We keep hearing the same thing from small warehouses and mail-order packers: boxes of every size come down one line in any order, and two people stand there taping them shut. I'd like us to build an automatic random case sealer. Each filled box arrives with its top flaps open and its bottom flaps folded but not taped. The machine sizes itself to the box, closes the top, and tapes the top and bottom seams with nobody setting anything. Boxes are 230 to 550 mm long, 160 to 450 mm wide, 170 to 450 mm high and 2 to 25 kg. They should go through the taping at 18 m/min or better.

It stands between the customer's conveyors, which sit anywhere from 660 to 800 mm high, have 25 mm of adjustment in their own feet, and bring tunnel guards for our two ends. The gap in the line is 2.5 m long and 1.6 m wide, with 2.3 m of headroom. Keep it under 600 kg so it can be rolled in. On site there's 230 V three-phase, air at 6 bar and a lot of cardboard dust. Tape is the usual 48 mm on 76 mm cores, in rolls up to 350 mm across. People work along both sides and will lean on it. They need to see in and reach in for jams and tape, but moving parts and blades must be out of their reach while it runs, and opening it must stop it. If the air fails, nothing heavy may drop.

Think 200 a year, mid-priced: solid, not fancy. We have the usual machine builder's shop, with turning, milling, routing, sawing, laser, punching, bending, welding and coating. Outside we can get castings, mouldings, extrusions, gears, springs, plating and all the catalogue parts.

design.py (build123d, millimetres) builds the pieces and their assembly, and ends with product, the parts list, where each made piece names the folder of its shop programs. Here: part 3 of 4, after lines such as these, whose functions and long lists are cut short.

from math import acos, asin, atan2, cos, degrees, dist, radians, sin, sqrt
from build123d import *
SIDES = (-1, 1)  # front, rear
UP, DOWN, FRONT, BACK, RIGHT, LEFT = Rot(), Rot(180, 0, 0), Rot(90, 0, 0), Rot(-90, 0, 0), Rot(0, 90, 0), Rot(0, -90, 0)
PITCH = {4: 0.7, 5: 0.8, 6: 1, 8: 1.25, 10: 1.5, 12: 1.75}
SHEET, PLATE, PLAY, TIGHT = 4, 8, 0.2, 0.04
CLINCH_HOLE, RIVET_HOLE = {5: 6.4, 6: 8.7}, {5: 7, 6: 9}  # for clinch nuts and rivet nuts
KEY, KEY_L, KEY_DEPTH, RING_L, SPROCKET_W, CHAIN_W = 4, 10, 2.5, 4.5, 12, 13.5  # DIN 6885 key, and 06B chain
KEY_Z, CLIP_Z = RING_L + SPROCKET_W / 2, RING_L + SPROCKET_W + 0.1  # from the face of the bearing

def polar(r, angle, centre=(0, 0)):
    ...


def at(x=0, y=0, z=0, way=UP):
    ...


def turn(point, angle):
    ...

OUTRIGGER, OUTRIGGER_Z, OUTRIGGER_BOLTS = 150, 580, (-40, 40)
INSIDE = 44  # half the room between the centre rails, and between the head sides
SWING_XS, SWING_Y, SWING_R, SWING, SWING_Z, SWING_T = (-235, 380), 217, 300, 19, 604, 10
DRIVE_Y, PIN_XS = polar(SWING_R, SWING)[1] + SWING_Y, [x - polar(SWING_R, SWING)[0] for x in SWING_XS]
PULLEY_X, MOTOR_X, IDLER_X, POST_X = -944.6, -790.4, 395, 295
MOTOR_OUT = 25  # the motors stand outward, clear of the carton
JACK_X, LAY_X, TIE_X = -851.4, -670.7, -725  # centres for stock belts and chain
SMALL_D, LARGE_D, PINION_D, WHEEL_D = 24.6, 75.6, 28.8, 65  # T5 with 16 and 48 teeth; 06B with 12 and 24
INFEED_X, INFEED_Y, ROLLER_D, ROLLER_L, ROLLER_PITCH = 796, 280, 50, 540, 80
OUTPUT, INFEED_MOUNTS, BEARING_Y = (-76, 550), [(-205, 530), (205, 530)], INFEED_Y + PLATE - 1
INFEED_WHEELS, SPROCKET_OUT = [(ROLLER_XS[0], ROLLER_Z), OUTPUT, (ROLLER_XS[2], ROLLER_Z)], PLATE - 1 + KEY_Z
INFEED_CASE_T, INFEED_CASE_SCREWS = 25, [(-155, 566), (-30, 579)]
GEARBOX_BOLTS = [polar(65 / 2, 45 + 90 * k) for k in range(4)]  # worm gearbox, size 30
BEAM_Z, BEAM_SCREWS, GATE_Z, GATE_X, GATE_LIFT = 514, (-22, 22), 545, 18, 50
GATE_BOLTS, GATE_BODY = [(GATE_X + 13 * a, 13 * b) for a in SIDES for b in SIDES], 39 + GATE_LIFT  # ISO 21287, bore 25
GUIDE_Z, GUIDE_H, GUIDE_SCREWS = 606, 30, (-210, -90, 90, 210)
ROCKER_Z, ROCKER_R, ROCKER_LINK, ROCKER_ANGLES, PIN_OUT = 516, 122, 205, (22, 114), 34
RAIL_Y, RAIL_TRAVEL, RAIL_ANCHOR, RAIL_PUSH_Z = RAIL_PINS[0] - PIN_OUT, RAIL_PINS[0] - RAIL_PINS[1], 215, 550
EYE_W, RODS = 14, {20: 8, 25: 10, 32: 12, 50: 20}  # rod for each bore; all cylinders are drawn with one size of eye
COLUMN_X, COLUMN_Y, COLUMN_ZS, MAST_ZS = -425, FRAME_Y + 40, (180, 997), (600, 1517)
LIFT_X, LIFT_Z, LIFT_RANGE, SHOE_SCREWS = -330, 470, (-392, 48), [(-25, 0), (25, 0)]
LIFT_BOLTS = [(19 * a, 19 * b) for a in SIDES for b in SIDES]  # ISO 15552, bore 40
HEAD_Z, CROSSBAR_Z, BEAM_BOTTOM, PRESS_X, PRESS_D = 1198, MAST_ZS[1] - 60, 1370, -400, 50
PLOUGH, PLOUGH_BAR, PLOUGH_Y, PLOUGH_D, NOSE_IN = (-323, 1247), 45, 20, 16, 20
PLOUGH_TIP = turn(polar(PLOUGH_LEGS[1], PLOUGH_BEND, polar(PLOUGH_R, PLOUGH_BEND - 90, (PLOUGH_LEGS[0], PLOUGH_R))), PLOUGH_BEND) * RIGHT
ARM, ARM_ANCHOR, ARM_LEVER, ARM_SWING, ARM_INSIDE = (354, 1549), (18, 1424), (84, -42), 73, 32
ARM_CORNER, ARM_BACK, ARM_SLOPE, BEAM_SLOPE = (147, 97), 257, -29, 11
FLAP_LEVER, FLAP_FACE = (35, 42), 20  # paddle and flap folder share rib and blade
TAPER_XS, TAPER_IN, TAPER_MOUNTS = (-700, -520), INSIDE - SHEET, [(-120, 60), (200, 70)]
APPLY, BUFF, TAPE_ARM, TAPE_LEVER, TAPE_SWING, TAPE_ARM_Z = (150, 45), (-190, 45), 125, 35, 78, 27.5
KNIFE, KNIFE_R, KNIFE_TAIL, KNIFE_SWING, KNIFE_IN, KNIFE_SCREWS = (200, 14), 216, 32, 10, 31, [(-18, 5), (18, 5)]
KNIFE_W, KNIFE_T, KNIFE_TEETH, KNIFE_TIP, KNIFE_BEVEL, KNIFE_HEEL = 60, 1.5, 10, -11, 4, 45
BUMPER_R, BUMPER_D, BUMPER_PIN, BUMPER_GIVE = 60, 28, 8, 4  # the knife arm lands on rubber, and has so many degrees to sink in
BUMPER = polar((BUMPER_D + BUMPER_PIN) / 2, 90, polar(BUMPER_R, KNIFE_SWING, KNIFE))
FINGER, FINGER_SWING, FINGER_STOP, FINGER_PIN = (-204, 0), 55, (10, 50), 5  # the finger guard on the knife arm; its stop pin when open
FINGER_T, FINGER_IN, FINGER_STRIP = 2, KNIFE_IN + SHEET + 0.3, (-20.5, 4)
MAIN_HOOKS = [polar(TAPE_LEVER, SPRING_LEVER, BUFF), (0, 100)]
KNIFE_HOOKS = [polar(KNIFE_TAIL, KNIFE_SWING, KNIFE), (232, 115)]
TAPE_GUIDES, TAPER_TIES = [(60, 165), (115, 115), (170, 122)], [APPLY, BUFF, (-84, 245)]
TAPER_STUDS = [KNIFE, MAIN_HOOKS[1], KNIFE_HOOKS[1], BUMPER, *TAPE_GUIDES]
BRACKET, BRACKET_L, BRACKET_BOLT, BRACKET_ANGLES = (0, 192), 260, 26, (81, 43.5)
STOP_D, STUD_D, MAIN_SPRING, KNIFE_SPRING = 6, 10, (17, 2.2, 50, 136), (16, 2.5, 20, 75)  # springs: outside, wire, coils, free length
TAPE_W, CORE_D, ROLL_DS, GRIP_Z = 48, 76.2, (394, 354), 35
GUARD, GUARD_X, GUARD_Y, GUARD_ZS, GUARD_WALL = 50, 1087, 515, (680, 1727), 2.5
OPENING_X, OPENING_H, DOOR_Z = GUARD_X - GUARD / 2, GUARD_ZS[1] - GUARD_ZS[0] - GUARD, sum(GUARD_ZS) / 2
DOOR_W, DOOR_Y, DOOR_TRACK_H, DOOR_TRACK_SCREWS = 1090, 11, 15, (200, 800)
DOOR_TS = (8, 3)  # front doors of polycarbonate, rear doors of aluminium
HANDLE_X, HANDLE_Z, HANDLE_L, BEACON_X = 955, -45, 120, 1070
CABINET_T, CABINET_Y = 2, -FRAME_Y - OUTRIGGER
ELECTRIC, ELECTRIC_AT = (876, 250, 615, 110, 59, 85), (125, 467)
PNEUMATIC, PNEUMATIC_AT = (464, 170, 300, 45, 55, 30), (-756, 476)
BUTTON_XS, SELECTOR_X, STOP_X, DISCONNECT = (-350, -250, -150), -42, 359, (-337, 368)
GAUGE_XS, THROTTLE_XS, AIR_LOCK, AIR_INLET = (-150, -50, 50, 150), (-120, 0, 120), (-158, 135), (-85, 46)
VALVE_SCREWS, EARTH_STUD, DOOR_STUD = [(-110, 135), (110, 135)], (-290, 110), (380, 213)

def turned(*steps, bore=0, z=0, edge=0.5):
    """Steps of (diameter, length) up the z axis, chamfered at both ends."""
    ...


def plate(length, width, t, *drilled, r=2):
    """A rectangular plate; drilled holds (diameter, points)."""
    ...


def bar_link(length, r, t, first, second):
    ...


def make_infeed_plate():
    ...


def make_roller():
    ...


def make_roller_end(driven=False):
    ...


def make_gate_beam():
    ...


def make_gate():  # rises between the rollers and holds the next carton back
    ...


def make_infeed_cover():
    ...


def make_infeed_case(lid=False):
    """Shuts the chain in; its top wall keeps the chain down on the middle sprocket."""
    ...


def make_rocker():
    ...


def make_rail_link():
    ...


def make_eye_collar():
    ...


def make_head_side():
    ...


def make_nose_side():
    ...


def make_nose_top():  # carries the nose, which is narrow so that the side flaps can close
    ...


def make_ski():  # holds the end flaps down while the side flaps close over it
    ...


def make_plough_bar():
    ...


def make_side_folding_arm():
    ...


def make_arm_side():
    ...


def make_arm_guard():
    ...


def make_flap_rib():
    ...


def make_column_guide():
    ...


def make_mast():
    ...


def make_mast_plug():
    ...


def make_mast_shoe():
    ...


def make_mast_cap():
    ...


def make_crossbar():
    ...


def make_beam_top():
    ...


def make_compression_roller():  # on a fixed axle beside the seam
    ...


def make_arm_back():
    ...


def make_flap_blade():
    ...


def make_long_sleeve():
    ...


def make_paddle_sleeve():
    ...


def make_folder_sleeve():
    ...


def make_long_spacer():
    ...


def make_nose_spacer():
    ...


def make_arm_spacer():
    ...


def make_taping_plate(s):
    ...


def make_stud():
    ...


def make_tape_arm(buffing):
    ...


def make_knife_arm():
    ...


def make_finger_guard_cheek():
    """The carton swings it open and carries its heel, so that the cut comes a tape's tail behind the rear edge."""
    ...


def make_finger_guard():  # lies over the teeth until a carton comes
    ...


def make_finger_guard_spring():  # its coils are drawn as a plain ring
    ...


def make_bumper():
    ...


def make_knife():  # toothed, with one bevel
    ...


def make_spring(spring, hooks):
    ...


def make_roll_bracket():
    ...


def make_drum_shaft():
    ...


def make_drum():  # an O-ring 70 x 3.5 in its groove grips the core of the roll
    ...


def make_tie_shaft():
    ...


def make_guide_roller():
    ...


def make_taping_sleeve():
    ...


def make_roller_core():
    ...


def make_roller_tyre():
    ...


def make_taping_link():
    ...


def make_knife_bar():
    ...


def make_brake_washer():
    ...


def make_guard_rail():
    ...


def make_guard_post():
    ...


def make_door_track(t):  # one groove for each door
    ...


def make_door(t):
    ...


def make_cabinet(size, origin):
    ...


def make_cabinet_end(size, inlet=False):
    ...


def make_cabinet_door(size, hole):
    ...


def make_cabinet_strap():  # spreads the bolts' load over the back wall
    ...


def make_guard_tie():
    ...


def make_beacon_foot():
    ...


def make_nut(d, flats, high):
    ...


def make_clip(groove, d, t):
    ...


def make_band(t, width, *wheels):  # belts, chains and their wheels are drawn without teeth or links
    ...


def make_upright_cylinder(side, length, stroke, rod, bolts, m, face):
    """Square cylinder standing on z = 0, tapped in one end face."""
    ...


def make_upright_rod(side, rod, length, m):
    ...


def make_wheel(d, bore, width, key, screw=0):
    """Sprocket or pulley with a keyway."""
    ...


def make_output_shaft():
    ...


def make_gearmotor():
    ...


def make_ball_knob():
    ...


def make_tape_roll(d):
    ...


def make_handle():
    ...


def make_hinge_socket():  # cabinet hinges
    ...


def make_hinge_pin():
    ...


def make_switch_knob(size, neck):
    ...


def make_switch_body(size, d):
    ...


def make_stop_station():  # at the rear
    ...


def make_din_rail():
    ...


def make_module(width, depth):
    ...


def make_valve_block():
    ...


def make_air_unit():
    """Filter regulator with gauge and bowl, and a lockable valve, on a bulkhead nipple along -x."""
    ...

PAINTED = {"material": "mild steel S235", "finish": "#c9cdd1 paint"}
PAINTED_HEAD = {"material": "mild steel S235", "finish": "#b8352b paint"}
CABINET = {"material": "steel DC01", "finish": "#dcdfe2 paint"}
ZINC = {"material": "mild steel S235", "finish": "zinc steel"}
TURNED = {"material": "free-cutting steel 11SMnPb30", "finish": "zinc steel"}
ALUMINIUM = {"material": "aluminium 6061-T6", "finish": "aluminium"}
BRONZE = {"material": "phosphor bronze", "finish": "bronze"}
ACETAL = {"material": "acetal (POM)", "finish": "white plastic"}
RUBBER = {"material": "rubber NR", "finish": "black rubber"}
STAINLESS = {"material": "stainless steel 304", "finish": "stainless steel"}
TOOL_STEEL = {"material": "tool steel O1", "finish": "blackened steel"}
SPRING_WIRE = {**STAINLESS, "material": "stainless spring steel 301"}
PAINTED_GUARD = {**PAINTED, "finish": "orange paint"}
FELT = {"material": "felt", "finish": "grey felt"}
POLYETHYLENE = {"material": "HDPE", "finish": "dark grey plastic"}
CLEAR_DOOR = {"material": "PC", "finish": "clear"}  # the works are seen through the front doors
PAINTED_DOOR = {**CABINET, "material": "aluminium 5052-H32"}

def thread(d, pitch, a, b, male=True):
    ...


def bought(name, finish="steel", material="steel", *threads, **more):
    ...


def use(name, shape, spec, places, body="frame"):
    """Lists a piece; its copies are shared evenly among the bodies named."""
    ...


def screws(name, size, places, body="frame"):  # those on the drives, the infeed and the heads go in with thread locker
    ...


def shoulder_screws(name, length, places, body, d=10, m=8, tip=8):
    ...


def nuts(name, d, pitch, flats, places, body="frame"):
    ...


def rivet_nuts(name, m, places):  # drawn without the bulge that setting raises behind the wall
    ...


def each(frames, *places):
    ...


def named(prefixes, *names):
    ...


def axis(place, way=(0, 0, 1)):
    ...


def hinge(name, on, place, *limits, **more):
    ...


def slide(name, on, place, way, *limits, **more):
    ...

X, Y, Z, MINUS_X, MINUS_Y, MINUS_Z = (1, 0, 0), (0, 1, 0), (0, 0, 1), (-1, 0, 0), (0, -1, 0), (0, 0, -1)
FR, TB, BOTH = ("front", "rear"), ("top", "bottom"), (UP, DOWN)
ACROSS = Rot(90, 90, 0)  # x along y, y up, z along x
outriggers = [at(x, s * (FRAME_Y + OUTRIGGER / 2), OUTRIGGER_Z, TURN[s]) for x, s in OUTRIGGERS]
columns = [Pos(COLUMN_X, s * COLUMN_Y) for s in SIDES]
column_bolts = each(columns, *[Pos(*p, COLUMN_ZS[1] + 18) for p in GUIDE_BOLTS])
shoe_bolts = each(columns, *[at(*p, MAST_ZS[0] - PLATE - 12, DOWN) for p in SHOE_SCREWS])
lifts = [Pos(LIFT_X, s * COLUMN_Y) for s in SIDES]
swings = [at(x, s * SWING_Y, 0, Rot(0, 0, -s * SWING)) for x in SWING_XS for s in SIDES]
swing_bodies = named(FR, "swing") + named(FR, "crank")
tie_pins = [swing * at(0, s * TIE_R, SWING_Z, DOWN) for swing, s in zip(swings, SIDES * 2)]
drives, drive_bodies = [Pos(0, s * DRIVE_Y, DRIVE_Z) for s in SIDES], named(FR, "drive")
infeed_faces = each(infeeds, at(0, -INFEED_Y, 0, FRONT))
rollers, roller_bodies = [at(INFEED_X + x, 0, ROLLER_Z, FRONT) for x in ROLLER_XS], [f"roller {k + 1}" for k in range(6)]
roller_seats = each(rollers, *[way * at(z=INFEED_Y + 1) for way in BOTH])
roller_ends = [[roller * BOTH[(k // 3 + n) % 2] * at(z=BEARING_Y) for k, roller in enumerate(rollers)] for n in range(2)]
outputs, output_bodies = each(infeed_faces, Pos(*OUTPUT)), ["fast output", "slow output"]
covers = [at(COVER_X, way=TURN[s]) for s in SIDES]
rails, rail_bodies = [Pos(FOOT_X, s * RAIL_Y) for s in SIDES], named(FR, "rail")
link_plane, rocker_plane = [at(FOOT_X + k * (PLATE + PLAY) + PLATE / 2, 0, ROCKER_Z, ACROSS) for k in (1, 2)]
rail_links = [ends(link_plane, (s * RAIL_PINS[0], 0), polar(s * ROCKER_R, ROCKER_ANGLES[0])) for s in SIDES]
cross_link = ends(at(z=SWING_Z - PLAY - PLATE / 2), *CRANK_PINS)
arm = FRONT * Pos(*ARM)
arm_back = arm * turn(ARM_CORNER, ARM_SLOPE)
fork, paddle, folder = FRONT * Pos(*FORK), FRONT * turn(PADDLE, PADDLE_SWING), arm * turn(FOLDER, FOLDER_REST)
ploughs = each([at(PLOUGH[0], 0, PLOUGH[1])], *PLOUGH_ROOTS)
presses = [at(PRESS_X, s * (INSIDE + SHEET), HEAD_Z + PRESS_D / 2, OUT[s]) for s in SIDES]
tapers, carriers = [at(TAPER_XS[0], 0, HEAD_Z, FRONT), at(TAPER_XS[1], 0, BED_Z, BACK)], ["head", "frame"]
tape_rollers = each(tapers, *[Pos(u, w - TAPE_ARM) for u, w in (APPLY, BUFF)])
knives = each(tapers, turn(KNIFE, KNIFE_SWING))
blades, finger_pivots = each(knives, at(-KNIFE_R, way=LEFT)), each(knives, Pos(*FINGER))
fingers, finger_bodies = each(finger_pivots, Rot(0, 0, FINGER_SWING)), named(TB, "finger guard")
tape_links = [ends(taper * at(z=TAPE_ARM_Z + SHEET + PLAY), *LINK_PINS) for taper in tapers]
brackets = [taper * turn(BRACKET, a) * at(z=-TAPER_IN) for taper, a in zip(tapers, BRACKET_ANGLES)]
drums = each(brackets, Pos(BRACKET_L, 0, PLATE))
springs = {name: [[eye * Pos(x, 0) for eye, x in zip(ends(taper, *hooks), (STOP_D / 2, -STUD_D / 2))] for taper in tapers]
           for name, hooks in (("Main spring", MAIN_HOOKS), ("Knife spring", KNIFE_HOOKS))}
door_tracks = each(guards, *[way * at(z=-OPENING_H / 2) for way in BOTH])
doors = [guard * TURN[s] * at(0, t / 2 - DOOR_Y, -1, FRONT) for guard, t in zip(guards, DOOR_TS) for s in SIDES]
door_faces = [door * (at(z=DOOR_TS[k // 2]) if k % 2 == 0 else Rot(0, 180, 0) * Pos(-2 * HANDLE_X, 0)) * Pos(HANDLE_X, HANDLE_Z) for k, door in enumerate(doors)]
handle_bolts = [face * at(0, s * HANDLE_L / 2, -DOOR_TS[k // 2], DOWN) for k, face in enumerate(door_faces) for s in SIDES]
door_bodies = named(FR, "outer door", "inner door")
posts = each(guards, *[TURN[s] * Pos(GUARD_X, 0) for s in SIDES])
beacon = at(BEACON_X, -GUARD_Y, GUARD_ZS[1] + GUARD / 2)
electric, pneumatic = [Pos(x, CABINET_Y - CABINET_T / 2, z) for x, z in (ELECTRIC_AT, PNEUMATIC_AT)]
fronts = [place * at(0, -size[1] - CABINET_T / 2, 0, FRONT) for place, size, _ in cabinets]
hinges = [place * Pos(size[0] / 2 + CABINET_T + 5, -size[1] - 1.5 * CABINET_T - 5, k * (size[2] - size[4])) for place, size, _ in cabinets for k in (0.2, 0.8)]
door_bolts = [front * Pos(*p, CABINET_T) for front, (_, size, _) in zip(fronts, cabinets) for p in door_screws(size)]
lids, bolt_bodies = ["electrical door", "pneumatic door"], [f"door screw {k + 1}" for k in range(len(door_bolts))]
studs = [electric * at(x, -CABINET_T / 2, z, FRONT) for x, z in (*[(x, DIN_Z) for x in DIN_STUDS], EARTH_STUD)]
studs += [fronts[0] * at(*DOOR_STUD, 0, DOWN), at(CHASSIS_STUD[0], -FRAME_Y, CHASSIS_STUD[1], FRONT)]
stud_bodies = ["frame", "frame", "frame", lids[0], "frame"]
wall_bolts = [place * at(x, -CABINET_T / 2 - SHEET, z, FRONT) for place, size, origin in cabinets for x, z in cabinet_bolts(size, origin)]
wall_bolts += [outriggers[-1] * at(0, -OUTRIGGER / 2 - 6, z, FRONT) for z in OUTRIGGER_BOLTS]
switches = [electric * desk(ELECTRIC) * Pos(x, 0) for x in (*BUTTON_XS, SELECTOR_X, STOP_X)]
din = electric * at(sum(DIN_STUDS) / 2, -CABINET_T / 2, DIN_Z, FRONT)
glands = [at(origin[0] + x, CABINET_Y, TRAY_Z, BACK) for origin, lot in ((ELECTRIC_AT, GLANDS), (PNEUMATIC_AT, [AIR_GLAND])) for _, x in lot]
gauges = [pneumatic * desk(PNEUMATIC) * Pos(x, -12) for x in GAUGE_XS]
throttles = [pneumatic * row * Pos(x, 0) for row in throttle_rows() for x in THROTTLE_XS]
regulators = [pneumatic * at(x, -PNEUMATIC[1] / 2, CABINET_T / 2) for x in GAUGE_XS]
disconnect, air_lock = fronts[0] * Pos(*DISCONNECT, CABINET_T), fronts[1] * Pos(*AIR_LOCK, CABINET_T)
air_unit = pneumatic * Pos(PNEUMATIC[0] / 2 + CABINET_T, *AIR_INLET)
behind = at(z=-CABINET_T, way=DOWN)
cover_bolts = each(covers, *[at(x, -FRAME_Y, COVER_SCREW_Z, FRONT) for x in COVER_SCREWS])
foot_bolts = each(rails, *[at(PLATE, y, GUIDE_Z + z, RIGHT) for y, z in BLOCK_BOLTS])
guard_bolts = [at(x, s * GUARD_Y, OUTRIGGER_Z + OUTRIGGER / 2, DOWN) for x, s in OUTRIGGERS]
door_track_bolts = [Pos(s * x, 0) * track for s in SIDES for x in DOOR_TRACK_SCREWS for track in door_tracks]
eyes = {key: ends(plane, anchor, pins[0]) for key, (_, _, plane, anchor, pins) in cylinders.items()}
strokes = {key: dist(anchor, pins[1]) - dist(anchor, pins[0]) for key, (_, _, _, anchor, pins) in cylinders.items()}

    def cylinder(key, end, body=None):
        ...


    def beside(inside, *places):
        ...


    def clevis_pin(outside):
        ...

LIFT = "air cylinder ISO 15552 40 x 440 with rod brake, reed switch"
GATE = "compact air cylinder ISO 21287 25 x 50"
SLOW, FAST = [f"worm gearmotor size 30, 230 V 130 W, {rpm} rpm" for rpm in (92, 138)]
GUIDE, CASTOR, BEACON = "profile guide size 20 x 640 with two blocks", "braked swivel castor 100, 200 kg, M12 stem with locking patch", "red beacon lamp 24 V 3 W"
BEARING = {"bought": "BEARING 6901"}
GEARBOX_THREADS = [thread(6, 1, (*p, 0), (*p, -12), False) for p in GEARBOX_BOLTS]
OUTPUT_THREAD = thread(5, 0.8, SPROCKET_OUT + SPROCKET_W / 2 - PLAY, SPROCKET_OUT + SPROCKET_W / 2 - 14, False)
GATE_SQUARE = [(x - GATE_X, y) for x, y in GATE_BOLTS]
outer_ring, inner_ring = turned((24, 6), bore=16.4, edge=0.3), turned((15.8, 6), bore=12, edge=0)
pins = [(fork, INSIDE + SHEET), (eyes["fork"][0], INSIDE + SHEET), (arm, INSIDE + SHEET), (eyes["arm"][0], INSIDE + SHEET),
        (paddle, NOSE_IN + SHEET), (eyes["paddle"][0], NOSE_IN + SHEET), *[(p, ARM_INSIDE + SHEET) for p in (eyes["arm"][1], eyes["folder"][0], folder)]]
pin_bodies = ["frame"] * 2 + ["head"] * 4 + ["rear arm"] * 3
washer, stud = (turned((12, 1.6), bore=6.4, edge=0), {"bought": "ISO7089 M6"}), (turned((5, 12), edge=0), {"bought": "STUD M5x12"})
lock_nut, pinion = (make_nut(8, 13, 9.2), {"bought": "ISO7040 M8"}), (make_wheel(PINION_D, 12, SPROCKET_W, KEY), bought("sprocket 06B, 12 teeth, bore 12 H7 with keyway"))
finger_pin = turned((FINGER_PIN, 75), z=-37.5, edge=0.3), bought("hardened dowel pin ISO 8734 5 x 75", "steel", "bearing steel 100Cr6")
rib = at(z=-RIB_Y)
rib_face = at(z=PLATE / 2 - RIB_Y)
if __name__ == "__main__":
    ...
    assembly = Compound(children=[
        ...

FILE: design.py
        *use("Foot washer", turned((10, 1), bore=5.3, edge=0), {"bought": "ISO7089 M5"}, foot_bolts, rail_bodies),  # Foot washer
        *screws("Foot screw", "ISO7380 M5x14", each(foot_bolts, at(z=1)), rail_bodies),  # Foot screw
        *use("Rail link", make_rail_link(), ZINC, [a for a, _ in rail_links], named(FR, "rail link")),  # Rail link
        *use("Rocker", make_rocker(), ZINC, [rocker_plane * Rot(0, 0, ROCKER_ANGLES[0])], "rocker"),  # Rocker
        *shoulder_screws("Rocker screw", PLATE + 2 * PLAY, [a * at(z=-PLATE / 2 - PLAY) for a, _ in rail_links] + [b * at(z=PLATE / 2) for _, b in rail_links]
                         + [rocker_plane * at(z=-PLATE / 2 - PLAY)], rail_bodies + named(FR, "rail link") + ["frame"]),  # Rocker screw
        *cylinder("rail", 0, "frame"),  # Rail cylinder
        *cylinder("rail", 1, "front rail"),  # Rail rod
        *use("Eye collar", make_eye_collar(), ACETAL, [eye * way * at(z=-(GUIDE_H + EYE_W) / 4) for eye, way in zip(eyes["rail"], BOTH)], ["frame", "front rail"]),  # Eye collar
        *shoulder_screws("Rail anchor screw", (GUIDE_H + EYE_W) / 2, [eyes["rail"][0] * at(z=-GUIDE_H / 2)], "frame", tip=14),  # Rail anchor screw
        *use("Rail anchor nut", *lock_nut, [eyes["rail"][0] * at(z=-GUIDE_H / 2 - SHEET, way=DOWN)]),  # Rail anchor nut
        *shoulder_screws("Rail eye screw", (GUIDE_H + EYE_W) / 2, [eyes["rail"][1] * at(z=GUIDE_H / 2, way=DOWN)], "front rail"),  # Rail eye screw

        *use("Infeed plate", make_infeed_plate(), ALUMINIUM, each(infeed_faces, at(z=PLATE / 2))),  # Infeed plate
        *use("Roller", make_roller(), ZINC, rollers, roller_bodies),  # Roller
        *use("Driven end", make_roller_end(True), ZINC, roller_ends[0], roller_bodies),  # Driven end
        *use("Roller end", make_roller_end(), ZINC, roller_ends[1], roller_bodies),  # Roller end
        *use("Roller bearing outer", outer_ring, BEARING, roller_seats),  # Roller bearing outer
        *use("Roller bearing inner", inner_ring, BEARING, roller_seats, roller_bodies),  # Roller bearing inner
        *use("Roller sprocket", *pinion, each(roller_ends[0], at(z=KEY_Z)), roller_bodies),  # Roller sprocket
        *use("Fast gearmotor", make_gearmotor(), bought(FAST, "#3f5f8a paint", "aluminium", *GEARBOX_THREADS, grams=5500), outputs[:1]),  # Fast gearmotor
        *use("Fast output", make_output_shaft(), bought(FAST, "steel", "steel", OUTPUT_THREAD), outputs[:1], "fast output"),  # Fast output
        *use("Slow gearmotor", make_gearmotor(), bought(SLOW, "#3f5f8a paint", "aluminium", *GEARBOX_THREADS, grams=5500), outputs[1:]),  # Slow gearmotor
        *use("Slow output", make_output_shaft(), bought(SLOW, "steel", "steel", OUTPUT_THREAD), outputs[1:], "slow output"),  # Slow output
        *screws("Gearbox screw", "ISO10642 M6x16", each(outputs, *[Pos(*p, PLATE) for p in GEARBOX_BOLTS])),  # Gearbox screw
        *use("Output sprocket", make_wheel(PINION_D, 14, SPROCKET_W, 5), bought("sprocket 06B, 12 teeth, bore 14 H7 with keyway"), each(outputs, at(z=SPROCKET_OUT)), output_bodies),  # Output sprocket
        *use("Output washer", turned((20, 1.5), bore=5.3, edge=0), bought("large washer 5.3 x 20 x 1.5", "zinc steel"), each(outputs, at(z=SPROCKET_OUT + SPROCKET_W / 2)), output_bodies),  # Output washer
        *screws("Output screw", "ISO7380 M5x10", each(outputs, at(z=SPROCKET_OUT + SPROCKET_W / 2 + 1.5)), output_bodies),  # Output screw
        *use("Infeed chain", make_band(8, CHAIN_W, *[(*p, PINION_D / 2) for p in INFEED_WHEELS]),
             bought("roller chain 06B, pitch 9.525, 514 mm long", "blackened steel"), each(infeed_faces, at(z=SPROCKET_OUT))),  # Infeed chain
        *use("Infeed case", make_infeed_case(), POLYETHYLENE, each(infeed_faces, at(z=PLATE))),  # Infeed case
        *use("Infeed case lid", make_infeed_case(True), ZINC, each(infeed_faces, at(z=PLATE + INFEED_CASE_T))),  # Infeed case lid
        *screws("Infeed case screw", "ISO7380 M5x35", each(infeed_faces, *[Pos(*p, PLATE + INFEED_CASE_T + 2) for p in INFEED_CASE_SCREWS])),  # Infeed case screw
        *use("Gate beam", make_gate_beam(), ALUMINIUM, [at(INFEED_X, 0, BEAM_Z)]),  # Gate beam
        *screws("Beam screw", "ISO7380 M6x20", each(infeed_faces, *[Pos(x, BEAM_Z, PLATE) for x in BEAM_SCREWS])),  # Beam screw
        *use("Gate cylinder", make_upright_cylinder(40, GATE_BODY, GATE_LIFT, 10, GATE_SQUARE, 5, at(z=GATE_BODY)),
             bought(GATE, "aluminium", "aluminium", *[thread(5, 0.8, (*p, GATE_BODY), (*p, GATE_BODY - 16), False) for p in GATE_SQUARE]), [at(INFEED_X + GATE_X, 0, BEAM_Z - 6 - GATE_BODY)]),  # Gate cylinder
        *use("Gate rod", make_upright_rod(40, 10, GATE_Z - BEAM_Z + GATE_BODY - 14, 6), bought(GATE, "chrome", "steel", thread(6, 1, 0, -16, False)), [at(INFEED_X + GATE_X, 0, GATE_Z)], "gate"),  # Gate rod
        *screws("Gate cylinder screw", "ISO7380 M5x25", [at(INFEED_X + x, y, BEAM_Z + 6) for x, y in GATE_BOLTS]),  # Gate cylinder screw
        *use("Gate", make_gate(), ZINC, [at(INFEED_X)], "gate"),  # Gate
        *screws("Gate screw", "ISO4762 M6x12", [at(INFEED_X + GATE_X, 0, GATE_Z + 3)], "gate"),  # Gate screw
        *screws("Infeed screw", "ISO4762 M8x20", each(infeed_faces, *[at(*p, 0, DOWN) for p in INFEED_MOUNTS])),  # Infeed screw
        *use("Infeed cover", make_infeed_cover(), PAINTED, covers),  # Infeed cover
        *screws("Cover screw", "ISO7380 M6x16", each(cover_bolts, at(z=3))),  # Cover screw

        *use("Column guide", make_column_guide(), ACETAL, each(columns, at(z=COLUMN_ZS[1] + 6))),  # Column guide
        *use("Column washer", *washer, column_bolts),  # Column washer
        *screws("Column screw", "ISO7380 M6x20", each(column_bolts, at(z=1.6))),  # Column screw
        *use("Mast", make_mast(), PAINTED, each(columns, at(z=sum(MAST_ZS) / 2)), "head"),  # Mast
        *use("Mast plug", make_mast_plug(), PAINTED, each(columns, at(z=MAST_ZS[0] - PLATE / 2)), "head"),  # Mast plug
        *use("Mast shoe", make_mast_shoe(), ACETAL, each(columns, at(z=MAST_ZS[0] - PLATE - 6)), "head"),  # Mast shoe
        *use("Shoe washer", *washer, shoe_bolts, "head"),  # Shoe washer
        *screws("Shoe screw", "ISO7380 M6x20", each(shoe_bolts, at(z=1.6)), "head"),  # Shoe screw
        *use("Mast cap", make_mast_cap(), PAINTED, each(columns, at(32, 0, MAST_ZS[1] + PLATE / 2)), "head"),  # Mast cap
        *use("Crossbar", make_crossbar(), PAINTED, [at(COLUMN_X, 0, CROSSBAR_Z + 30)], "head"),  # Crossbar
        *use("Lift cylinder", make_upright_cylinder(54, 615, LIFT_RANGE[1] - LIFT_RANGE[0], 16, LIFT_BOLTS, 6, DOWN),
             bought(LIFT, "aluminium", "aluminium", *[thread(6, 1, (*p, 0), (*p, 16), False) for p in LIFT_BOLTS], grams=2600), each(lifts, at(z=LIFT_Z))),  # Lift cylinder
        *use("Lift rod", make_upright_rod(54, 16, MAST_ZS[1] - LIFT_Z - 20 + LIFT_RANGE[0], 8), bought(LIFT, "chrome", "steel", thread(8, 1.25, 0, -16, False)), each(lifts, at(z=MAST_ZS[1])), "head"),  # Lift rod
        *screws("Lift screw", "ISO4762 M6x20", each(lifts, *[at(*p, LIFT_Z - PLATE, DOWN) for p in LIFT_BOLTS])),  # Lift screw
        *use("Lift rod washer", turned((16, 1.6), bore=8.4, edge=0), {"bought": "ISO7089 M8"}, each(lifts, at(z=MAST_ZS[1] + PLATE)), "head"),  # Lift rod washer
        *screws("Lift rod screw", "ISO7380 M8x20", each(lifts, at(z=MAST_ZS[1] + PLATE + 1.6)), "head"),  # Lift rod screw
        *use("Head side", make_head_side(), PAINTED_HEAD, [at(0, s * (INSIDE + SHEET / 2), 0, FRONT) for s in SIDES], "head"),  # Head side
        *use("Beam top", make_beam_top(), PAINTED_HEAD, [FRONT * turn(ARM, BEAM_SLOPE) * at(-400, 45, 0, BACK)], "head"),  # Beam top
        *use("Nose top", make_nose_top(), PAINTED_HEAD, [at(100, 0, BEAM_BOTTOM + PLATE / 2)], "head"),  # Nose top
        *use("Nose side", make_nose_side(), PAINTED_HEAD, [at(0, s * (NOSE_IN + SHEET / 2), 0, FRONT) for s in SIDES], "head"),  # Nose side
        *use("Ski", make_ski(), PAINTED_HEAD, [Pos()], "head"),  # Ski
        *use("Plough bar", make_plough_bar(), PAINTED_HEAD, [at(PLOUGH[0], 0, PLOUGH[1])], "head"),  # Plough bar
        *use("Side folding arm", make_side_folding_arm(), STAINLESS, ploughs, "head"),  # Side folding arm
        *use("Ball knob", make_ball_knob(), bought("ball knob 40 with M8 stud", "black plastic", "bakelite", thread(8, 1.25, 0, -12)), each(ploughs, PLOUGH_TIP), "head"),  # Ball knob
        *use("Compression roller", make_compression_roller(), ACETAL, each(presses, at(z=15 + PLAY)), named(FR, "press")),  # Compression roller
        *shoulder_screws("Compression screw", 30 + 2 * PLAY, presses, "head", tip=14),  # Compression screw
        *use("Compression nut", *lock_nut, each(presses, at(z=-SHEET, way=DOWN)), "head"),  # Compression nut
        *use("Arm side", make_arm_side(), PAINTED_HEAD, [arm * at(z=s * (ARM_INSIDE + SHEET / 2)) for s in SIDES], "rear arm"),  # Arm side
        *use("Arm back", make_arm_back(), PAINTED_HEAD, [arm_back * at(ARM_BACK / 2, -SHEET / 2, 0, BACK)], "rear arm"),  # Arm back
        *use("Arm guard", make_arm_guard(), PAINTED_HEAD, [arm_back], "rear arm"),  # Arm guard
        *use("Flap rib", make_flap_rib(), ZINC, each([paddle, folder], rib), ["paddle", "folder"]),  # Flap rib
        *use("Flap blade", make_flap_blade(), ZINC, each([paddle, folder], at(-36, -FLAP_FACE - 1.5, 0, FRONT)), ["paddle", "folder"]),  # Flap blade
        *cylinder("arm", 0),  # Arm cylinder
        *cylinder("arm", 1),  # Arm rod
        *cylinder("folder", 0),  # Folder cylinder
        *cylinder("folder", 1),  # Folder rod
        *cylinder("paddle", 0),  # Paddle cylinder
        *cylinder("paddle", 1),  # Paddle rod
        *shoulder_screws("Rib screw", EYE_W + 2 * PLAY, [eyes[key][1] * rib_face for key in ("fork", "paddle", "folder")], ["fork", "paddle", "folder"]),  # Rib screw
        *use("Long sleeve", make_long_sleeve(), BRONZE, [fork, arm], ["fork", "rear arm"]),  # Long sleeve
        *use("Paddle sleeve", make_paddle_sleeve(), BRONZE, [paddle], "paddle"),  # Paddle sleeve
        *use("Folder sleeve", make_folder_sleeve(), BRONZE, [folder], "folder"),  # Folder sleeve
        *use("Long spacer", make_long_spacer(), ACETAL, beside(INSIDE, eyes["fork"][0], eyes["arm"][0]), ["frame", "head"]),  # Long spacer
        *use("Nose spacer", make_nose_spacer(), ACETAL, beside(NOSE_IN, eyes["paddle"][0]), "head"),  # Nose spacer

        *use("Arm spacer", make_arm_spacer(), ACETAL, beside(ARM_INSIDE, eyes["arm"][1], eyes["folder"][0]), "rear arm"),  # Arm spacer
        *use("Long pin", *clevis_pin(INSIDE + SHEET), [p for p, _ in pins[:4]], pin_bodies[:4]),  # Long pin
        *use("Nose pin", *clevis_pin(NOSE_IN + SHEET), [p for p, _ in pins[4:6]], "head"),  # Nose pin
        *use("Arm pin", *clevis_pin(ARM_INSIDE + SHEET), [p for p, _ in pins[6:]], "rear arm"),  # Arm pin
        *use("Pin clip", make_clip(8, 16, 1), {"bought": "DIN6799 8"}, [p * at(z=-z - PLAY, way=DOWN) for p, z in pins], pin_bodies),  # Pin clip

        *use("Taping frame", make_taping_plate(-1), ZINC, each(tapers, at(z=SHEET / 2 - INSIDE)), carriers),  # Taping frame
        *use("Taping cover", make_taping_plate(1), ZINC, each(tapers, at(z=INSIDE - SHEET / 2)), carriers),  # Taping cover
        *use("Tie shaft", make_tie_shaft(), TURNED, each(tapers, *[Pos(*p) for p in TAPER_TIES]), carriers),  # Tie shaft
        *screws("Tie screw", "ISO10642 M4x12", each(tapers, *[Pos(*p) * way * at(z=INSIDE) for way in BOTH for p in TAPER_TIES]), carriers),  # Tie screw
        *use("Stud", make_stud(), TURNED, each(tapers, *[Pos(*p) for p in TAPER_STUDS]), carriers),  # Stud
        *use("Guide roller", make_guide_roller(), ACETAL, each(tapers, *[Pos(*p) for p in TAPE_GUIDES]), named(TB, "guide 1", "guide 2", "guide 3")),  # Guide roller
        *use("Taping sleeve", make_taping_sleeve(), BRONZE, each(tapers, Pos(*APPLY), Pos(*BUFF), Pos(*KNIFE)), named(TB, "applier", "buffer", "knife")),  # Taping sleeve
        *use("Applying arm", make_tape_arm(False), ZINC, each(tapers, *[Pos(*APPLY, s * TAPE_ARM_Z) for s in SIDES]), named(TB, "applier")),  # Applying arm
        *use("Buffing arm", make_tape_arm(True), ZINC, each(tapers, *[Pos(*BUFF, s * TAPE_ARM_Z) for s in SIDES]), named(TB, "buffer")),  # Buffing arm
        *use("Roller axle", turned((8, 60)), {"bought": "ISO2338 8x60"}, each(tape_rollers, at(z=-30)), named(TB, "applier", "buffer")),  # Roller axle
        *use("Roller core", make_roller_core(), ACETAL, tape_rollers, named(TB, "applying roller", "buffing roller")),  # Roller core
        *use("Roller tyre", make_roller_tyre(), RUBBER, tape_rollers, named(TB, "applying roller", "buffing roller")),  # Roller tyre
        *use("Taping link", make_taping_link(), ZINC, [a for a, _ in tape_links], named(TB, "link")),  # Taping link
        *shoulder_screws("Link screw", SHEET + 2 * PLAY, [end * at(z=-SHEET / 2 - PLAY) for link in tape_links for end in link], named(TB, "applier", "buffer"), 6, 4, 4),  # Link screw
        *use("Knife arm", make_knife_arm(), ZINC, each(knives, *[at(z=s * (KNIFE_IN + SHEET / 2)) for s in SIDES]), named(TB, "knife")),  # Knife arm
        *use("Knife bar", make_knife_bar(), ZINC, each(blades, Pos(0, KNIFE_SCREWS[0][1], -3)), named(TB, "knife")),  # Knife bar
        *use("Knife", make_knife(), TOOL_STEEL, blades, named(TB, "knife")),  # Knife
        *screws("Knife screw", "ISO7380 M4x8", each(blades, *[Pos(*p, KNIFE_T) for p in KNIFE_SCREWS]), named(TB, "knife")),  # Knife screw
        *use("Stop pin", turned((6, 85)), {"bought": "ISO2338 6x85"}, each(tapers, Pos(*MAIN_HOOKS[0], -42.5), Pos(*KNIFE_HOOKS[0], -42.5)), named(TB, "buffer", "knife")),  # Stop pin
        *use("Bumper", make_bumper(), RUBBER, each(tapers, Pos(*BUMPER)), carriers),  # Bumper
        *use("Bumper pin", turned((BUMPER_PIN, 70)), {"bought": "ISO2338 8x70"}, each(knives, at(BUMPER_R, 0, -35)), named(TB, "knife")),  # Bumper pin
        *use("Finger guard", make_finger_guard(), PAINTED_GUARD, each(fingers, at(*FINGER_STRIP, way=RIGHT)), finger_bodies),  # Finger guard
        *use("Finger guard cheek", make_finger_guard_cheek(), PAINTED_GUARD, each(fingers, *[at(z=s * (FINGER_IN + FINGER_T / 2)) for s in SIDES]), finger_bodies),  # Finger guard cheek
        *use("Finger guard pin", *finger_pin, finger_pivots, named(TB, "knife")),  # Finger guard pin
        *use("Finger guard stop", *finger_pin, each(fingers, Pos(*polar(*FINGER_STOP))), finger_bodies),  # Finger guard stop
        *use("Finger guard spring", make_finger_guard_spring(), SPRING_WIRE, finger_pivots, named(TB, "knife")),  # Finger guard spring
        *use("Main spring", make_spring(MAIN_SPRING, MAIN_HOOKS), STAINLESS, [a * RIGHT for a, _ in springs["Main spring"]], carriers),  # Main spring
        *use("Knife spring", make_spring(KNIFE_SPRING, KNIFE_HOOKS), STAINLESS, [a * RIGHT for a, _ in springs["Knife spring"]], carriers),  # Knife spring
        *use("Mount nut", turned((CLINCH_HOLE[6], 0.9), (11, 4), bore=6, z=-0.9, edge=0), {"bought": "CLINCH M6"},
             each(tapers, *[Pos(*p) * way * at(z=-TAPER_IN) for way in BOTH for p in TAPER_MOUNTS]), carriers),  # Mount nut
        *screws("Mount screw", "ISO7380 M6x12", each(tapers, *[Pos(*p) * way * at(z=INSIDE + SHEET) for way in BOTH for p in TAPER_MOUNTS]), carriers),  # Mount screw
        *use("Roll bracket", make_roll_bracket(), ZINC, brackets, carriers),  # Roll bracket
        *screws("Bracket screw", "ISO7380 M8x12", each(brackets, *[at(x, 0, -SHEET, DOWN) for x in (0, BRACKET_BOLT)]), carriers),  # Bracket screw
        *use("Drum shaft", make_drum_shaft(), {**TURNED, "threads": [thread(12, 1.75, 61, 80)]}, drums, carriers),  # Drum shaft
        *screws("Drum screw", "ISO4762 M8x20", each(drums, at(z=-PLATE, way=DOWN)), carriers),  # Drum screw
        *use("Brake washer", make_brake_washer(), FELT, each(drums, at(z=4)), carriers),  # Brake washer
        *use("Drum", make_drum(), {**ACETAL, "finish": "black plastic"}, each(drums, at(z=5)), named(TB, "drum")),  # Drum
        *use("Grip ring", Torus(36.75, 1.75), {"bought": "ORING 70x3.5"}, each(drums, at(z=5 + GRIP_Z)), named(TB, "drum")),  # Grip ring
        *use("Drum washer", turned((24, 2.5), bore=13, edge=0), {"bought": "ISO7089 M12"}, each(drums, at(z=59)), carriers),  # Drum washer
        *use("Wave washer", turned((24, 0.5), bore=13, edge=0), {"bought": "DIN137 M12"}, each(drums, at(z=61.5)), carriers),  # Wave washer
        *use("Brake nut", make_nut(12, 18, 14.4), {"bought": "ISO7040 M12"}, each(drums, at(z=62)), carriers),  # Brake nut
        *use("Top tape roll", make_tape_roll(ROLL_DS[0]), bought("box tape 48 mm, core 76.2, 1500 m", "#c89b5a plastic", "PP", prop=True), [drums[0] * at(z=8 + TAPE_W / 2)], "top drum"),  # Top tape roll
        *use("Bottom tape roll", make_tape_roll(ROLL_DS[1]), bought("box tape 48 mm, core 76.2, 1200 m", "#c89b5a plastic", "PP", prop=True), [drums[1] * at(z=8 + TAPE_W / 2)], "bottom drum"),  # Bottom tape roll

        *use("Guard rail", make_guard_rail(), PAINTED, [at(0, s * GUARD_Y, z, way) for s in SIDES for z, way in zip(GUARD_ZS, BOTH)]),  # Guard rail
        *use("Guard post", make_guard_post(), PAINTED, posts),  # Guard post
        *use("Guard tie", make_guard_tie(), PAINTED, [at(s * GUARD_X, 0, GUARD_ZS[1]) for s in SIDES]),  # Guard tie
        *rivet_nuts("Guard nut", 6, guard_bolts),  # Guard nut
        *screws("Guard screw", "ISO4762 M6x16", each(guard_bolts, at(z=SHEET))),  # Guard screw
        *use("Front door track", make_door_track(DOOR_TS[0]), POLYETHYLENE, door_tracks[:2]),  # Front door track
        *use("Door track", make_door_track(DOOR_TS[1]), POLYETHYLENE, door_tracks[2:]),  # Door track
        *rivet_nuts("Door track nut", 5, door_track_bolts),  # Door track nut
        *screws("Door track screw", "ISO7380 M5x25", each(door_track_bolts, at(z=DOOR_TRACK_H))),  # Door track screw
        *use("Front door", make_door(DOOR_TS[0]), CLEAR_DOOR, doors[:2], door_bodies[:2]),  # Front door
        *use("Rear door", make_door(DOOR_TS[1]), PAINTED_DOOR, doors[2:], door_bodies[2:]),  # Rear door
        *use("Handle", make_handle(), bought("bow handle 120, M5", "black plastic", "aluminium", *[thread(5, 0.8, (0, s * HANDLE_L / 2, 0), (0, s * HANDLE_L / 2, 12), False) for s in SIDES]), door_faces, door_bodies),  # Handle
        *screws("Front handle screw", "ISO7380 M5x16", handle_bolts[:4], door_bodies[:2]),  # Front handle screw
        *screws("Handle screw", "ISO7380 M5x12", handle_bolts[4:], door_bodies[2:]),  # Handle screw
        *use("Door switch", turned((12, GUARD), (17, 4), (12, 8), z=-GUARD), bought("coded magnetic safety switch M12, 24 V, 8 mm range", "yellow plastic", "brass", thread(12, 1, 0, -GUARD)), each(posts, at(GUARD / 2, -DOOR_Y, 0, RIGHT))),  # Door switch
        *use("Door actuator", plate(13, 26, 6), bought("coded magnet for the safety switch", "yellow plastic", "ABS"), [door * at(OPENING_X - 8, 0, DOOR_TS[k // 2] + 3) for k, door in enumerate(doors)], door_bodies),  # Door actuator
        *use("Beacon foot", make_beacon_foot(), PAINTED, [beacon * at(z=6)]),  # Beacon foot
        *use("Beacon", turned((12, 10), (66, 40), z=-10, edge=1), bought(BEACON, "black plastic", "ABS", thread(12, 1.75, 0, -10)), [beacon * at(z=12)]),  # Beacon
        *use("Beacon lens", turned((64, 60), (60, 17), edge=1), bought(BEACON, "red plastic", "PC"), [beacon * at(z=52)]),  # Beacon lens
        *use("Rear stop", make_stop_station(), bought("emergency stop station, 24 V", "red plastic", "ABS"), [outriggers[-1] * at(0, -OUTRIGGER / 2, 0, FRONT)]),  # Rear stop
        *screws("Rear stop screw", "ISO4762 M8x20", wall_bolts[-2:]),  # Rear stop screw

        *use("Electrical shell", make_cabinet(ELECTRIC, ELECTRIC_AT), CABINET, [electric]),  # Electrical shell
        *use("Electrical end", make_cabinet_end(ELECTRIC), CABINET, [electric * at(s * (ELECTRIC[0] + CABINET_T) / 2, way=ACROSS) for s in SIDES]),  # Electrical end
        *use("Electrical door", make_cabinet_door(ELECTRIC, DISCONNECT), CABINET, fronts[:1], lids[0]),  # Electrical door
        *use("Pneumatic shell", make_cabinet(PNEUMATIC, PNEUMATIC_AT), CABINET, [pneumatic]),  # Pneumatic shell
        *use("Pneumatic end", make_cabinet_end(PNEUMATIC), CABINET, [pneumatic * at(-(PNEUMATIC[0] + CABINET_T) / 2, way=ACROSS)]),  # Pneumatic end
        *use("Inlet end", make_cabinet_end(PNEUMATIC, True), CABINET, [pneumatic * at((PNEUMATIC[0] + CABINET_T) / 2, way=ACROSS)]),  # Inlet end
        *use("Pneumatic door", make_cabinet_door(PNEUMATIC, AIR_LOCK), CABINET, fronts[1:], lids[1]),  # Pneumatic door
        *use("Cabinet strap", make_cabinet_strap(), ZINC, each(wall_bolts[:-2:2], at(0, OUTRIGGER_BOLTS[1], -SHEET / 2))),  # Cabinet strap
        *screws("Cabinet screw", "ISO7380 M8x20", wall_bolts[:-2]),  # Cabinet screw
        *use("Outrigger nut", *lock_nut, each(wall_bolts, at(z=-CABINET_T - 2 * SHEET, way=DOWN))),  # Outrigger nut
        *use("Hinge pin", make_hinge_pin(), bought("weld-on lift-off hinge 60, pin half", CABINET["finish"]), hinges),  # Hinge pin
        *use("Hinge socket", make_hinge_socket(), bought("weld-on lift-off hinge 60, socket half", CABINET["finish"]), hinges, lids),  # Hinge socket
        *use("Door nut", turned((CLINCH_HOLE[5], 0.9), (8.7, 2), bore=5, z=-0.9, edge=0), {"bought": "CLINCH M5"}, each(door_bolts, at(z=-2 * CABINET_T, way=DOWN))),  # Door nut
        *screws("Door screw", "ISO7380 M5x8", door_bolts, bolt_bodies),  # Door screw
        *use("Push button", turned((22, 14), (29, 8), (22, 4), z=-14), bought("button head 22 mm", "black plastic", "PA6", thread(22, 1.5, 0, -14)), switches[:3]),  # Push button
        *use("Mode selector", make_switch_knob(36, 22), bought("selector head 22 mm, three positions", "black plastic", "PA6", thread(22, 1.5, 0, -14)), switches[3:4]),  # Mode selector
        *use("Emergency stop", turned((22, 14), (29, 10), (20, 8), (40, 14), z=-14, edge=2), bought("latching mushroom head 22 mm", "red plastic", "PA6", thread(22, 1.5, 0, -14)), switches[4:]),  # Emergency stop
        *use("Contact block", make_switch_body((30, 40, 42), 22), bought("contact block 24 V with fixing ring", "black plastic", "PA6", thread(22, 1.5, 0, 16, False)), each(switches, behind)),  # Contact block
        *use("Disconnect handle", make_switch_knob(64, 22), bought("lockable disconnect handle", "red plastic", "PA6", thread(22, 1.5, 0, -14)), [disconnect], lids[0]),  # Disconnect handle
        *use("Disconnect", make_switch_body((55, 65, 70), 22), bought("three-pole disconnect switch 240 V 16 A", "black plastic", "PA6", thread(22, 1.5, 0, 16, False)), [disconnect * behind], lids[0]),  # Disconnect
        *use("Mounting rail", make_din_rail(), bought("top-hat rail 35 x 7.5", "zinc steel"), [din]),  # Mounting rail
        *use("Mounting stud", *stud, each(studs[:2], at(z=-CABINET_T))),  # Mounting stud
        *use("Earth stud", *stud, [studs[2] * at(z=-CABINET_T), studs[4] * at(z=-SHEET)]),  # Earth stud
        *use("Door stud", *stud, [studs[3] * at(z=-CABINET_T)], lids[0]),  # Door stud
        *use("Earth lug", bar_link(14, 5, 1, 5.3, 3), bought("ring terminal M5", "brass", "brass"), each(studs[2:], at(z=0.5)), stud_bodies[2:]),  # Earth lug
        *use("Stud nut", make_nut(5, 8, 4.7), {"bought": "ISO4032 M5"}, each(studs, at(z=1)), stud_bodies),  # Stud nut
        *use("Fuse holder", make_module(54, 70), bought("three-pole fuse holder 240 V 10 A", "white plastic", "PA6", grams=200), [din * at(-290)]),  # Fuse holder
        *use("Motor starter", make_module(45, 110), bought("motor starter 230 V, 24 V coil, overload 1.4 A", "dark grey plastic", "PA6", grams=400), [din * at(-225 + 50 * k) for k in range(4)]),  # Motor starter
        *use("Supply fuse", make_module(36, 70), bought("two-pole fuse holder 240 V 3 A", "white plastic", "PA6", grams=130), [din * at(-30)]),  # Supply fuse
        *use("Power supply", make_module(60, 100), bought("power supply 230 V to 24 V 60 W", "aluminium", "aluminium", grams=400), [din * at(22)]),  # Power supply
        *use("Safety relay", make_module(45, 100), bought("safety relay 24 V", "yellow plastic", "PA6", grams=250), [din * at(78)]),  # Safety relay
        *use("Controller", make_module(190, 75), bought("programmable controller 24 V, 24 inputs, 16 outputs", "grey plastic", "ABS", grams=700), [din * at(200)]),  # Controller
        *use("Mains gland", turned((20, 10), (26, 6), (22, 16), bore=12, z=-10), bought("cable gland M20 with cord grip", "black plastic", "PA6", thread(20, 1.5, 0, -10)), glands[:1]),  # Mains gland
        *nuts("Mains gland nut", 20, 1.5, 26, each(glands[:1], behind)),  # Mains gland nut
        *use("Gland", turned((50, 10), (58, 6), (54, 16), bore=38, z=-10), bought("multiple cable gland M50", "black plastic", "PA6", thread(50, 1.5, 0, -10)), glands[1:]),  # Gland
        *nuts("Gland nut", 50, 1.5, 56, each(glands[1:], behind)),  # Gland nut

        *use("Gauge", turned((50, 28), (58, 6), z=-28, edge=1.5), bought("panel pressure gauge 50, 10 bar", "white plastic", "ABS", thread(50, 1.5, 0, -28)), gauges),  # Gauge
        *nuts("Gauge nut", 50, 1.5, 56, each(gauges, behind)),  # Gauge nut
        *use("Speed control", turned((12, 20), (16, 8), (6, 14), (14, 8), z=-20), bought("panel throttle valve for 6 mm tube", "brass", "brass", thread(12, 1, 0, -20)), throttles),  # Speed control
        *nuts("Speed control nut", 12, 1, 16, each(throttles, behind)),  # Speed control nut
        *use("Regulator", turned((35, 56), (36, 18), (50, 50), z=-74, edge=3), bought("panel pressure regulator for 6 mm tube", "black plastic", "PA6", thread(36, 1.5, 0, -18)), regulators),  # Regulator
        *nuts("Regulator nut", 36, 1.5, 42, each(regulators, behind)),  # Regulator nut
        *use("Air indicator", turned((22, 14), (32, 6), z=-14, edge=1), bought("pneumatic pressure indicator 22 mm", "red plastic", "PA6", thread(22, 1.5, 0, -14)), [air_lock], lids[1]),  # Air indicator
        *nuts("Indicator nut", 22, 1.5, 28, [air_lock * behind], lids[1]),  # Indicator nut
        *use("Valve block", make_valve_block(), bought("valve terminal 24 V: ten solenoid valves, dump valve, pressure switch", "aluminium", "aluminium", *[thread(5, 0.8, (x, 0, 0), (x, 0, 12), False) for x, _ in VALVE_SCREWS], grams=1500),
             [pneumatic * at(0, -CABINET_T / 2, VALVE_SCREWS[0][1], FRONT)]),  # Valve block
        *screws("Valve screw", "ISO7380 M5x12", [pneumatic * at(x, CABINET_T / 2, z, BACK) for x, z in VALVE_SCREWS]),  # Valve screw
        *use("Air unit", make_air_unit(), bought("filter regulator with lockable valve and bulkhead nipple, 10 bar", "dark grey paint", "aluminium", thread(16, 1.5, 0, (-12, 0, 0)), grams=700), [air_unit]),  # Air unit
        *nuts("Air unit nut", 16, 1.5, 22, [air_unit * at(-CABINET_T, way=LEFT)]),  # Air unit nut
    ])

    SIDE_CHANNELS, ARMS, DRIVE_PLATES = ("Front side", "Rear side"), ("Swing arm", "Front crank", "Rear crank"), ("Drive top plate", "Rear drive top plate", "Drive bottom plate")
    # MIG fillets on the frames, TIG on the small weldments and the cabinets; 309L filler for the stainless folding arms
    welds = [*[(name, *SIDE_CHANNELS) for name in ("Bed end", "Bulkhead", "Cross tube", "Leg", "Brace", "Outrigger", "Column", "Anchor lug", "Infeed boss")],
             ("Leg", "Stretcher", "Leg tie", "Brace"), ("Column", "Column foot", "Column flange", "Cylinder shelf"), ("Column foot", "Stretcher"),
             ("Swing post", "Cross tube"), ("Rocker boss", "Bulkhead"), ("Foot plate", "Inner leg"), ("Swing hub", *ARMS), ("Swing pin", *ARMS), ("Crank boss", "Front crank"),
             ("Rail block", "Front centre rail", "Rear centre rail"), ("Fork", "Fork rib"), ("Rail post", "Rail foot", "Rail arm"), ("Centring rail", "Rail arm"),
             ("Roller", "Roller end", "Driven end"), ("Mast", "Mast plug", "Mast cap", "Crossbar"), ("Head side", "Crossbar", "Beam top", "Nose top", "Plough bar"),
             ("Nose side", "Ski", "Nose top"), ("Side folding arm", "Plough bar"), ("Arm back", "Arm side", "Arm guard"), ("Flap rib", "Flap blade"), ("Knife bar", "Knife arm"),
             ("Finger guard", "Finger guard cheek"),
             ("Guard post", "Guard rail"), ("Guard rail", "Guard tie", "Beacon foot"), ("Electrical shell", "Electrical end"), ("Pneumatic shell", "Pneumatic end", "Inlet end"),
             ("Hinge pin", "Electrical end", "Inlet end"), ("Hinge socket", "Electrical door", "Pneumatic door")]
    press_fits = [("Swing bush", "Swing hub"), ("Lay shaft", "Large pulley", "Small pulley"), ("Sprocket shaft", "Jack pulley", "Belt pulley"),
                  ("Shaft bearing inner", "Lay shaft", "Sprocket shaft"), ("Idler bearing outer", "Idler"), ("Idler bearing inner", "Idler axle"),
                  ("Tension post", *DRIVE_PLATES), ("Roller bearing inner", "Roller end", "Driven end"), ("Long sleeve", "Fork rib", "Arm side"),
                  ("Flap rib", "Paddle sleeve", "Folder sleeve"), ("Taping sleeve", "Applying arm", "Buffing arm", "Knife arm"),
                  ("Roller axle", "Applying arm", "Buffing arm"), ("Stop pin", "Buffing arm", "Knife arm"),
                  ("Knife arm", "Bumper pin", "Finger guard pin"), ("Finger guard stop", "Finger guard cheek"),
                  ("Roller tyre", "Roller core"), ("Pulley lagging", "Belt pulley"), ("Bumper", "Stud"),  # rubber, stretched on
                  ("Grip ring", "Top tape roll", "Bottom tape roll"),  # the rolls are pushed on and pulled off by hand
                  ("Door nut", "Electrical shell", "Pneumatic shell"), ("Mount nut", "Taping frame", "Taping cover"),  # self-clinching
                  ("Mounting stud", "Electrical shell"), ("Earth stud", "Electrical shell", "Front side"), ("Door stud", "Electrical door")]  # self-clinching
    crimps = [("Frame nut", *SIDE_CHANNELS, "Bed end", "Bulkhead"), ("Cover nut", *SIDE_CHANNELS), ("Guide nut", "Bulkhead"), ("Track nut", "Deck"),
              ("Guard rail", "Guard nut", "Door track nut")]
    # Retaining compound for the bearings, structural adhesive for the magnets
    bonds = [("Shaft bearing outer", *DRIVE_PLATES), ("Roller bearing outer", "Infeed plate"), ("Door actuator", "Front door", "Rear door")]
    MODULES = ("Fuse holder", "Motor starter", "Supply fuse", "Power supply", "Safety relay", "Controller")

    # Legs, idlers and roll brackets are set by their screws, and buttons and knobs are drawn at rest: none has a joint here
    door_travel = OPENING_X - DOOR_W + HANDLE_X - 6
    joints = [
        slide("head", "frame", lifts[0] * at(z=LIFT_Z), Z, *LIFT_RANGE, holds_by=["Lift cylinder-1", "Lift rod-1"]),
        slide("gate", "frame", at(INFEED_X + GATE_X, 0, GATE_Z), Z, 0, GATE_LIFT, holds_by="load"),
        *[slide(body, "frame", door * Pos(HANDLE_X, 0), MINUS_X, 0, door_travel) for body, door in zip(door_bodies, doors)],
        *[hinge(body, "frame", swing * at(z=SWING_Z)) for body, swing in zip(swing_bodies, swings)],
        *[hinge(f"{side} drive", f"{side} crank", drive * at(PIN_XS[1])) for side, drive in zip(FR, drives)],
        hinge("cross link", "front crank", cross_link[0]), *[hinge(f"{side} tie link", f"{side} crank", pin) for side, pin in zip(FR, tie_pins[2:])],
        *[hinge(f"{side} {name}", f"{side} drive", drive * at(x, s * MOTOR_OUT * (name == "motor"))) for side, drive, s in zip(FR, drives, SIDES)
          for name, x in (("motor", MOTOR_X), ("lay shaft", LAY_X), ("jack shaft", JACK_X), ("belt", PULLEY_X), ("idler", IDLER_X))],
        *[hinge(body, "frame", place) for body, place in zip(output_bodies + roller_bodies, outputs + rollers)],
        *[slide(body, "frame", rail * at(z=GUIDE_Z), (0, -s, 0), 0, RAIL_TRAVEL) for body, rail, s in zip(rail_bodies, rails, SIDES)],
        *[hinge(f"{body} link", body, link[0]) for body, link in zip(rail_bodies, rail_links)],
        hinge("rocker", "frame", rocker_plane),
        hinge("fork", "frame", fork), hinge("rear arm", "head", arm), hinge("folder", "rear arm", folder), hinge("paddle", "head", paddle),
        *[hinge(body, "head", place) for body, place in zip(named(FR, "press"), presses)],
        *[hinge(body, "frame", place, 0, 3600, type="screw", pitch=PITCH[5], comes_out=True) for body, place in zip(bolt_bodies, door_bolts)],
        *[hinge(lid, "frame", hinges[2 * k], 0, 90, after={body: 3600 for body in bolt_bodies[2 * k:2 * k + 2]}) for k, lid in enumerate(lids)]]
    loops = [*[{"between": [f"{side} drive", f"{side} swing"], "type": "slot", "along": X, **axis(drive * at(PIN_XS[0]))} for side, drive in zip(FR, drives)],
             *[{"between": [f"{side} tie link", f"{side} swing"], **axis(pin)} for side, pin in zip(FR, tie_pins)],
             {"between": ["cross link", "rear crank"], **axis(cross_link[1])},
             *[{"between": [f"{body} link", "rocker"], **axis(link[1])} for body, link in zip(rail_bodies, rail_links)]]
    for key, base, lever in (("width", "frame", "front crank"), ("fork", "frame", "fork"), ("arm", "head", "rear arm"), ("folder", "rear arm", "folder"), ("paddle", "head", "paddle")):
        joints += [hinge(f"{key} cylinder", base, eyes[key][0]),
                   slide(f"{key} rod", f"{key} cylinder", eyes[key][0], X, *sorted((0, strokes[key])), holds_by=["Arm cylinder-1", "Arm rod-1"] if key == "arm" else "load")]
        loops += [{"between": [f"{key} rod", lever], **axis(eyes[key][1])}]
    for k, (head, carrier, taper) in enumerate(zip(TB, carriers, tapers)):
        joints += [hinge(f"{head} applier", carrier, taper * Pos(*APPLY)), hinge(f"{head} buffer", carrier, taper * Pos(*BUFF), 0, TAPE_SWING),
                   hinge(f"{head} link", f"{head} applier", tape_links[k][0]), hinge(f"{head} knife", carrier, knives[k], -KNIFE_SWING, 0),
                   hinge(finger_bodies[k], f"{head} knife", fingers[k], -FINGER_SWING, 0),
                   hinge(f"{head} applying roller", f"{head} applier", tape_rollers[2 * k]), hinge(f"{head} buffing roller", f"{head} buffer", tape_rollers[2 * k + 1]),
                   *[hinge(f"{head} guide {n + 1}", carrier, taper * Pos(*p)) for n, p in enumerate(TAPE_GUIDES)],
                   hinge(f"{head} drum", carrier, drums[k], holds_by=[f"Brake washer-{k + 1}", f"Drum-{k + 1}"])]
        loops += [{"between": [f"{head} link", f"{head} buffer"], **axis(tape_links[k][1])}]

    couples = []
    for k, side in enumerate(FR):
        n = k + 1
        couples += [{"follows": f"{side} {follows}", "drive": f"{side} {drive}", "between": between, "belt": f"{belt}-{n}"} for follows, drive, between, belt in (
            ("lay shaft", "motor", [f"Large pulley-{n}", f"Motor pulley-{n}"], "Upper timing belt"), ("jack shaft", "lay shaft", [f"Jack pulley-{n}", f"Small pulley-{n}"], "Lower timing belt"),
            ("belt", "jack shaft", [f"Large sprocket-{n}", f"Small sprocket-{n}"], "Drive chain"), ("idler", "belt", [f"Idler-{n}", f"Pulley lagging-{n}"], "Side belt"))]
        couples += [{"follows": f"roller {r}", "drive": output_bodies[k], "between": [f"Roller sprocket-{r}", f"Output sprocket-{n}"], "belt": f"Infeed chain-{n}"}
                    for r in range(3 * k + 1, 3 * k + 4)]
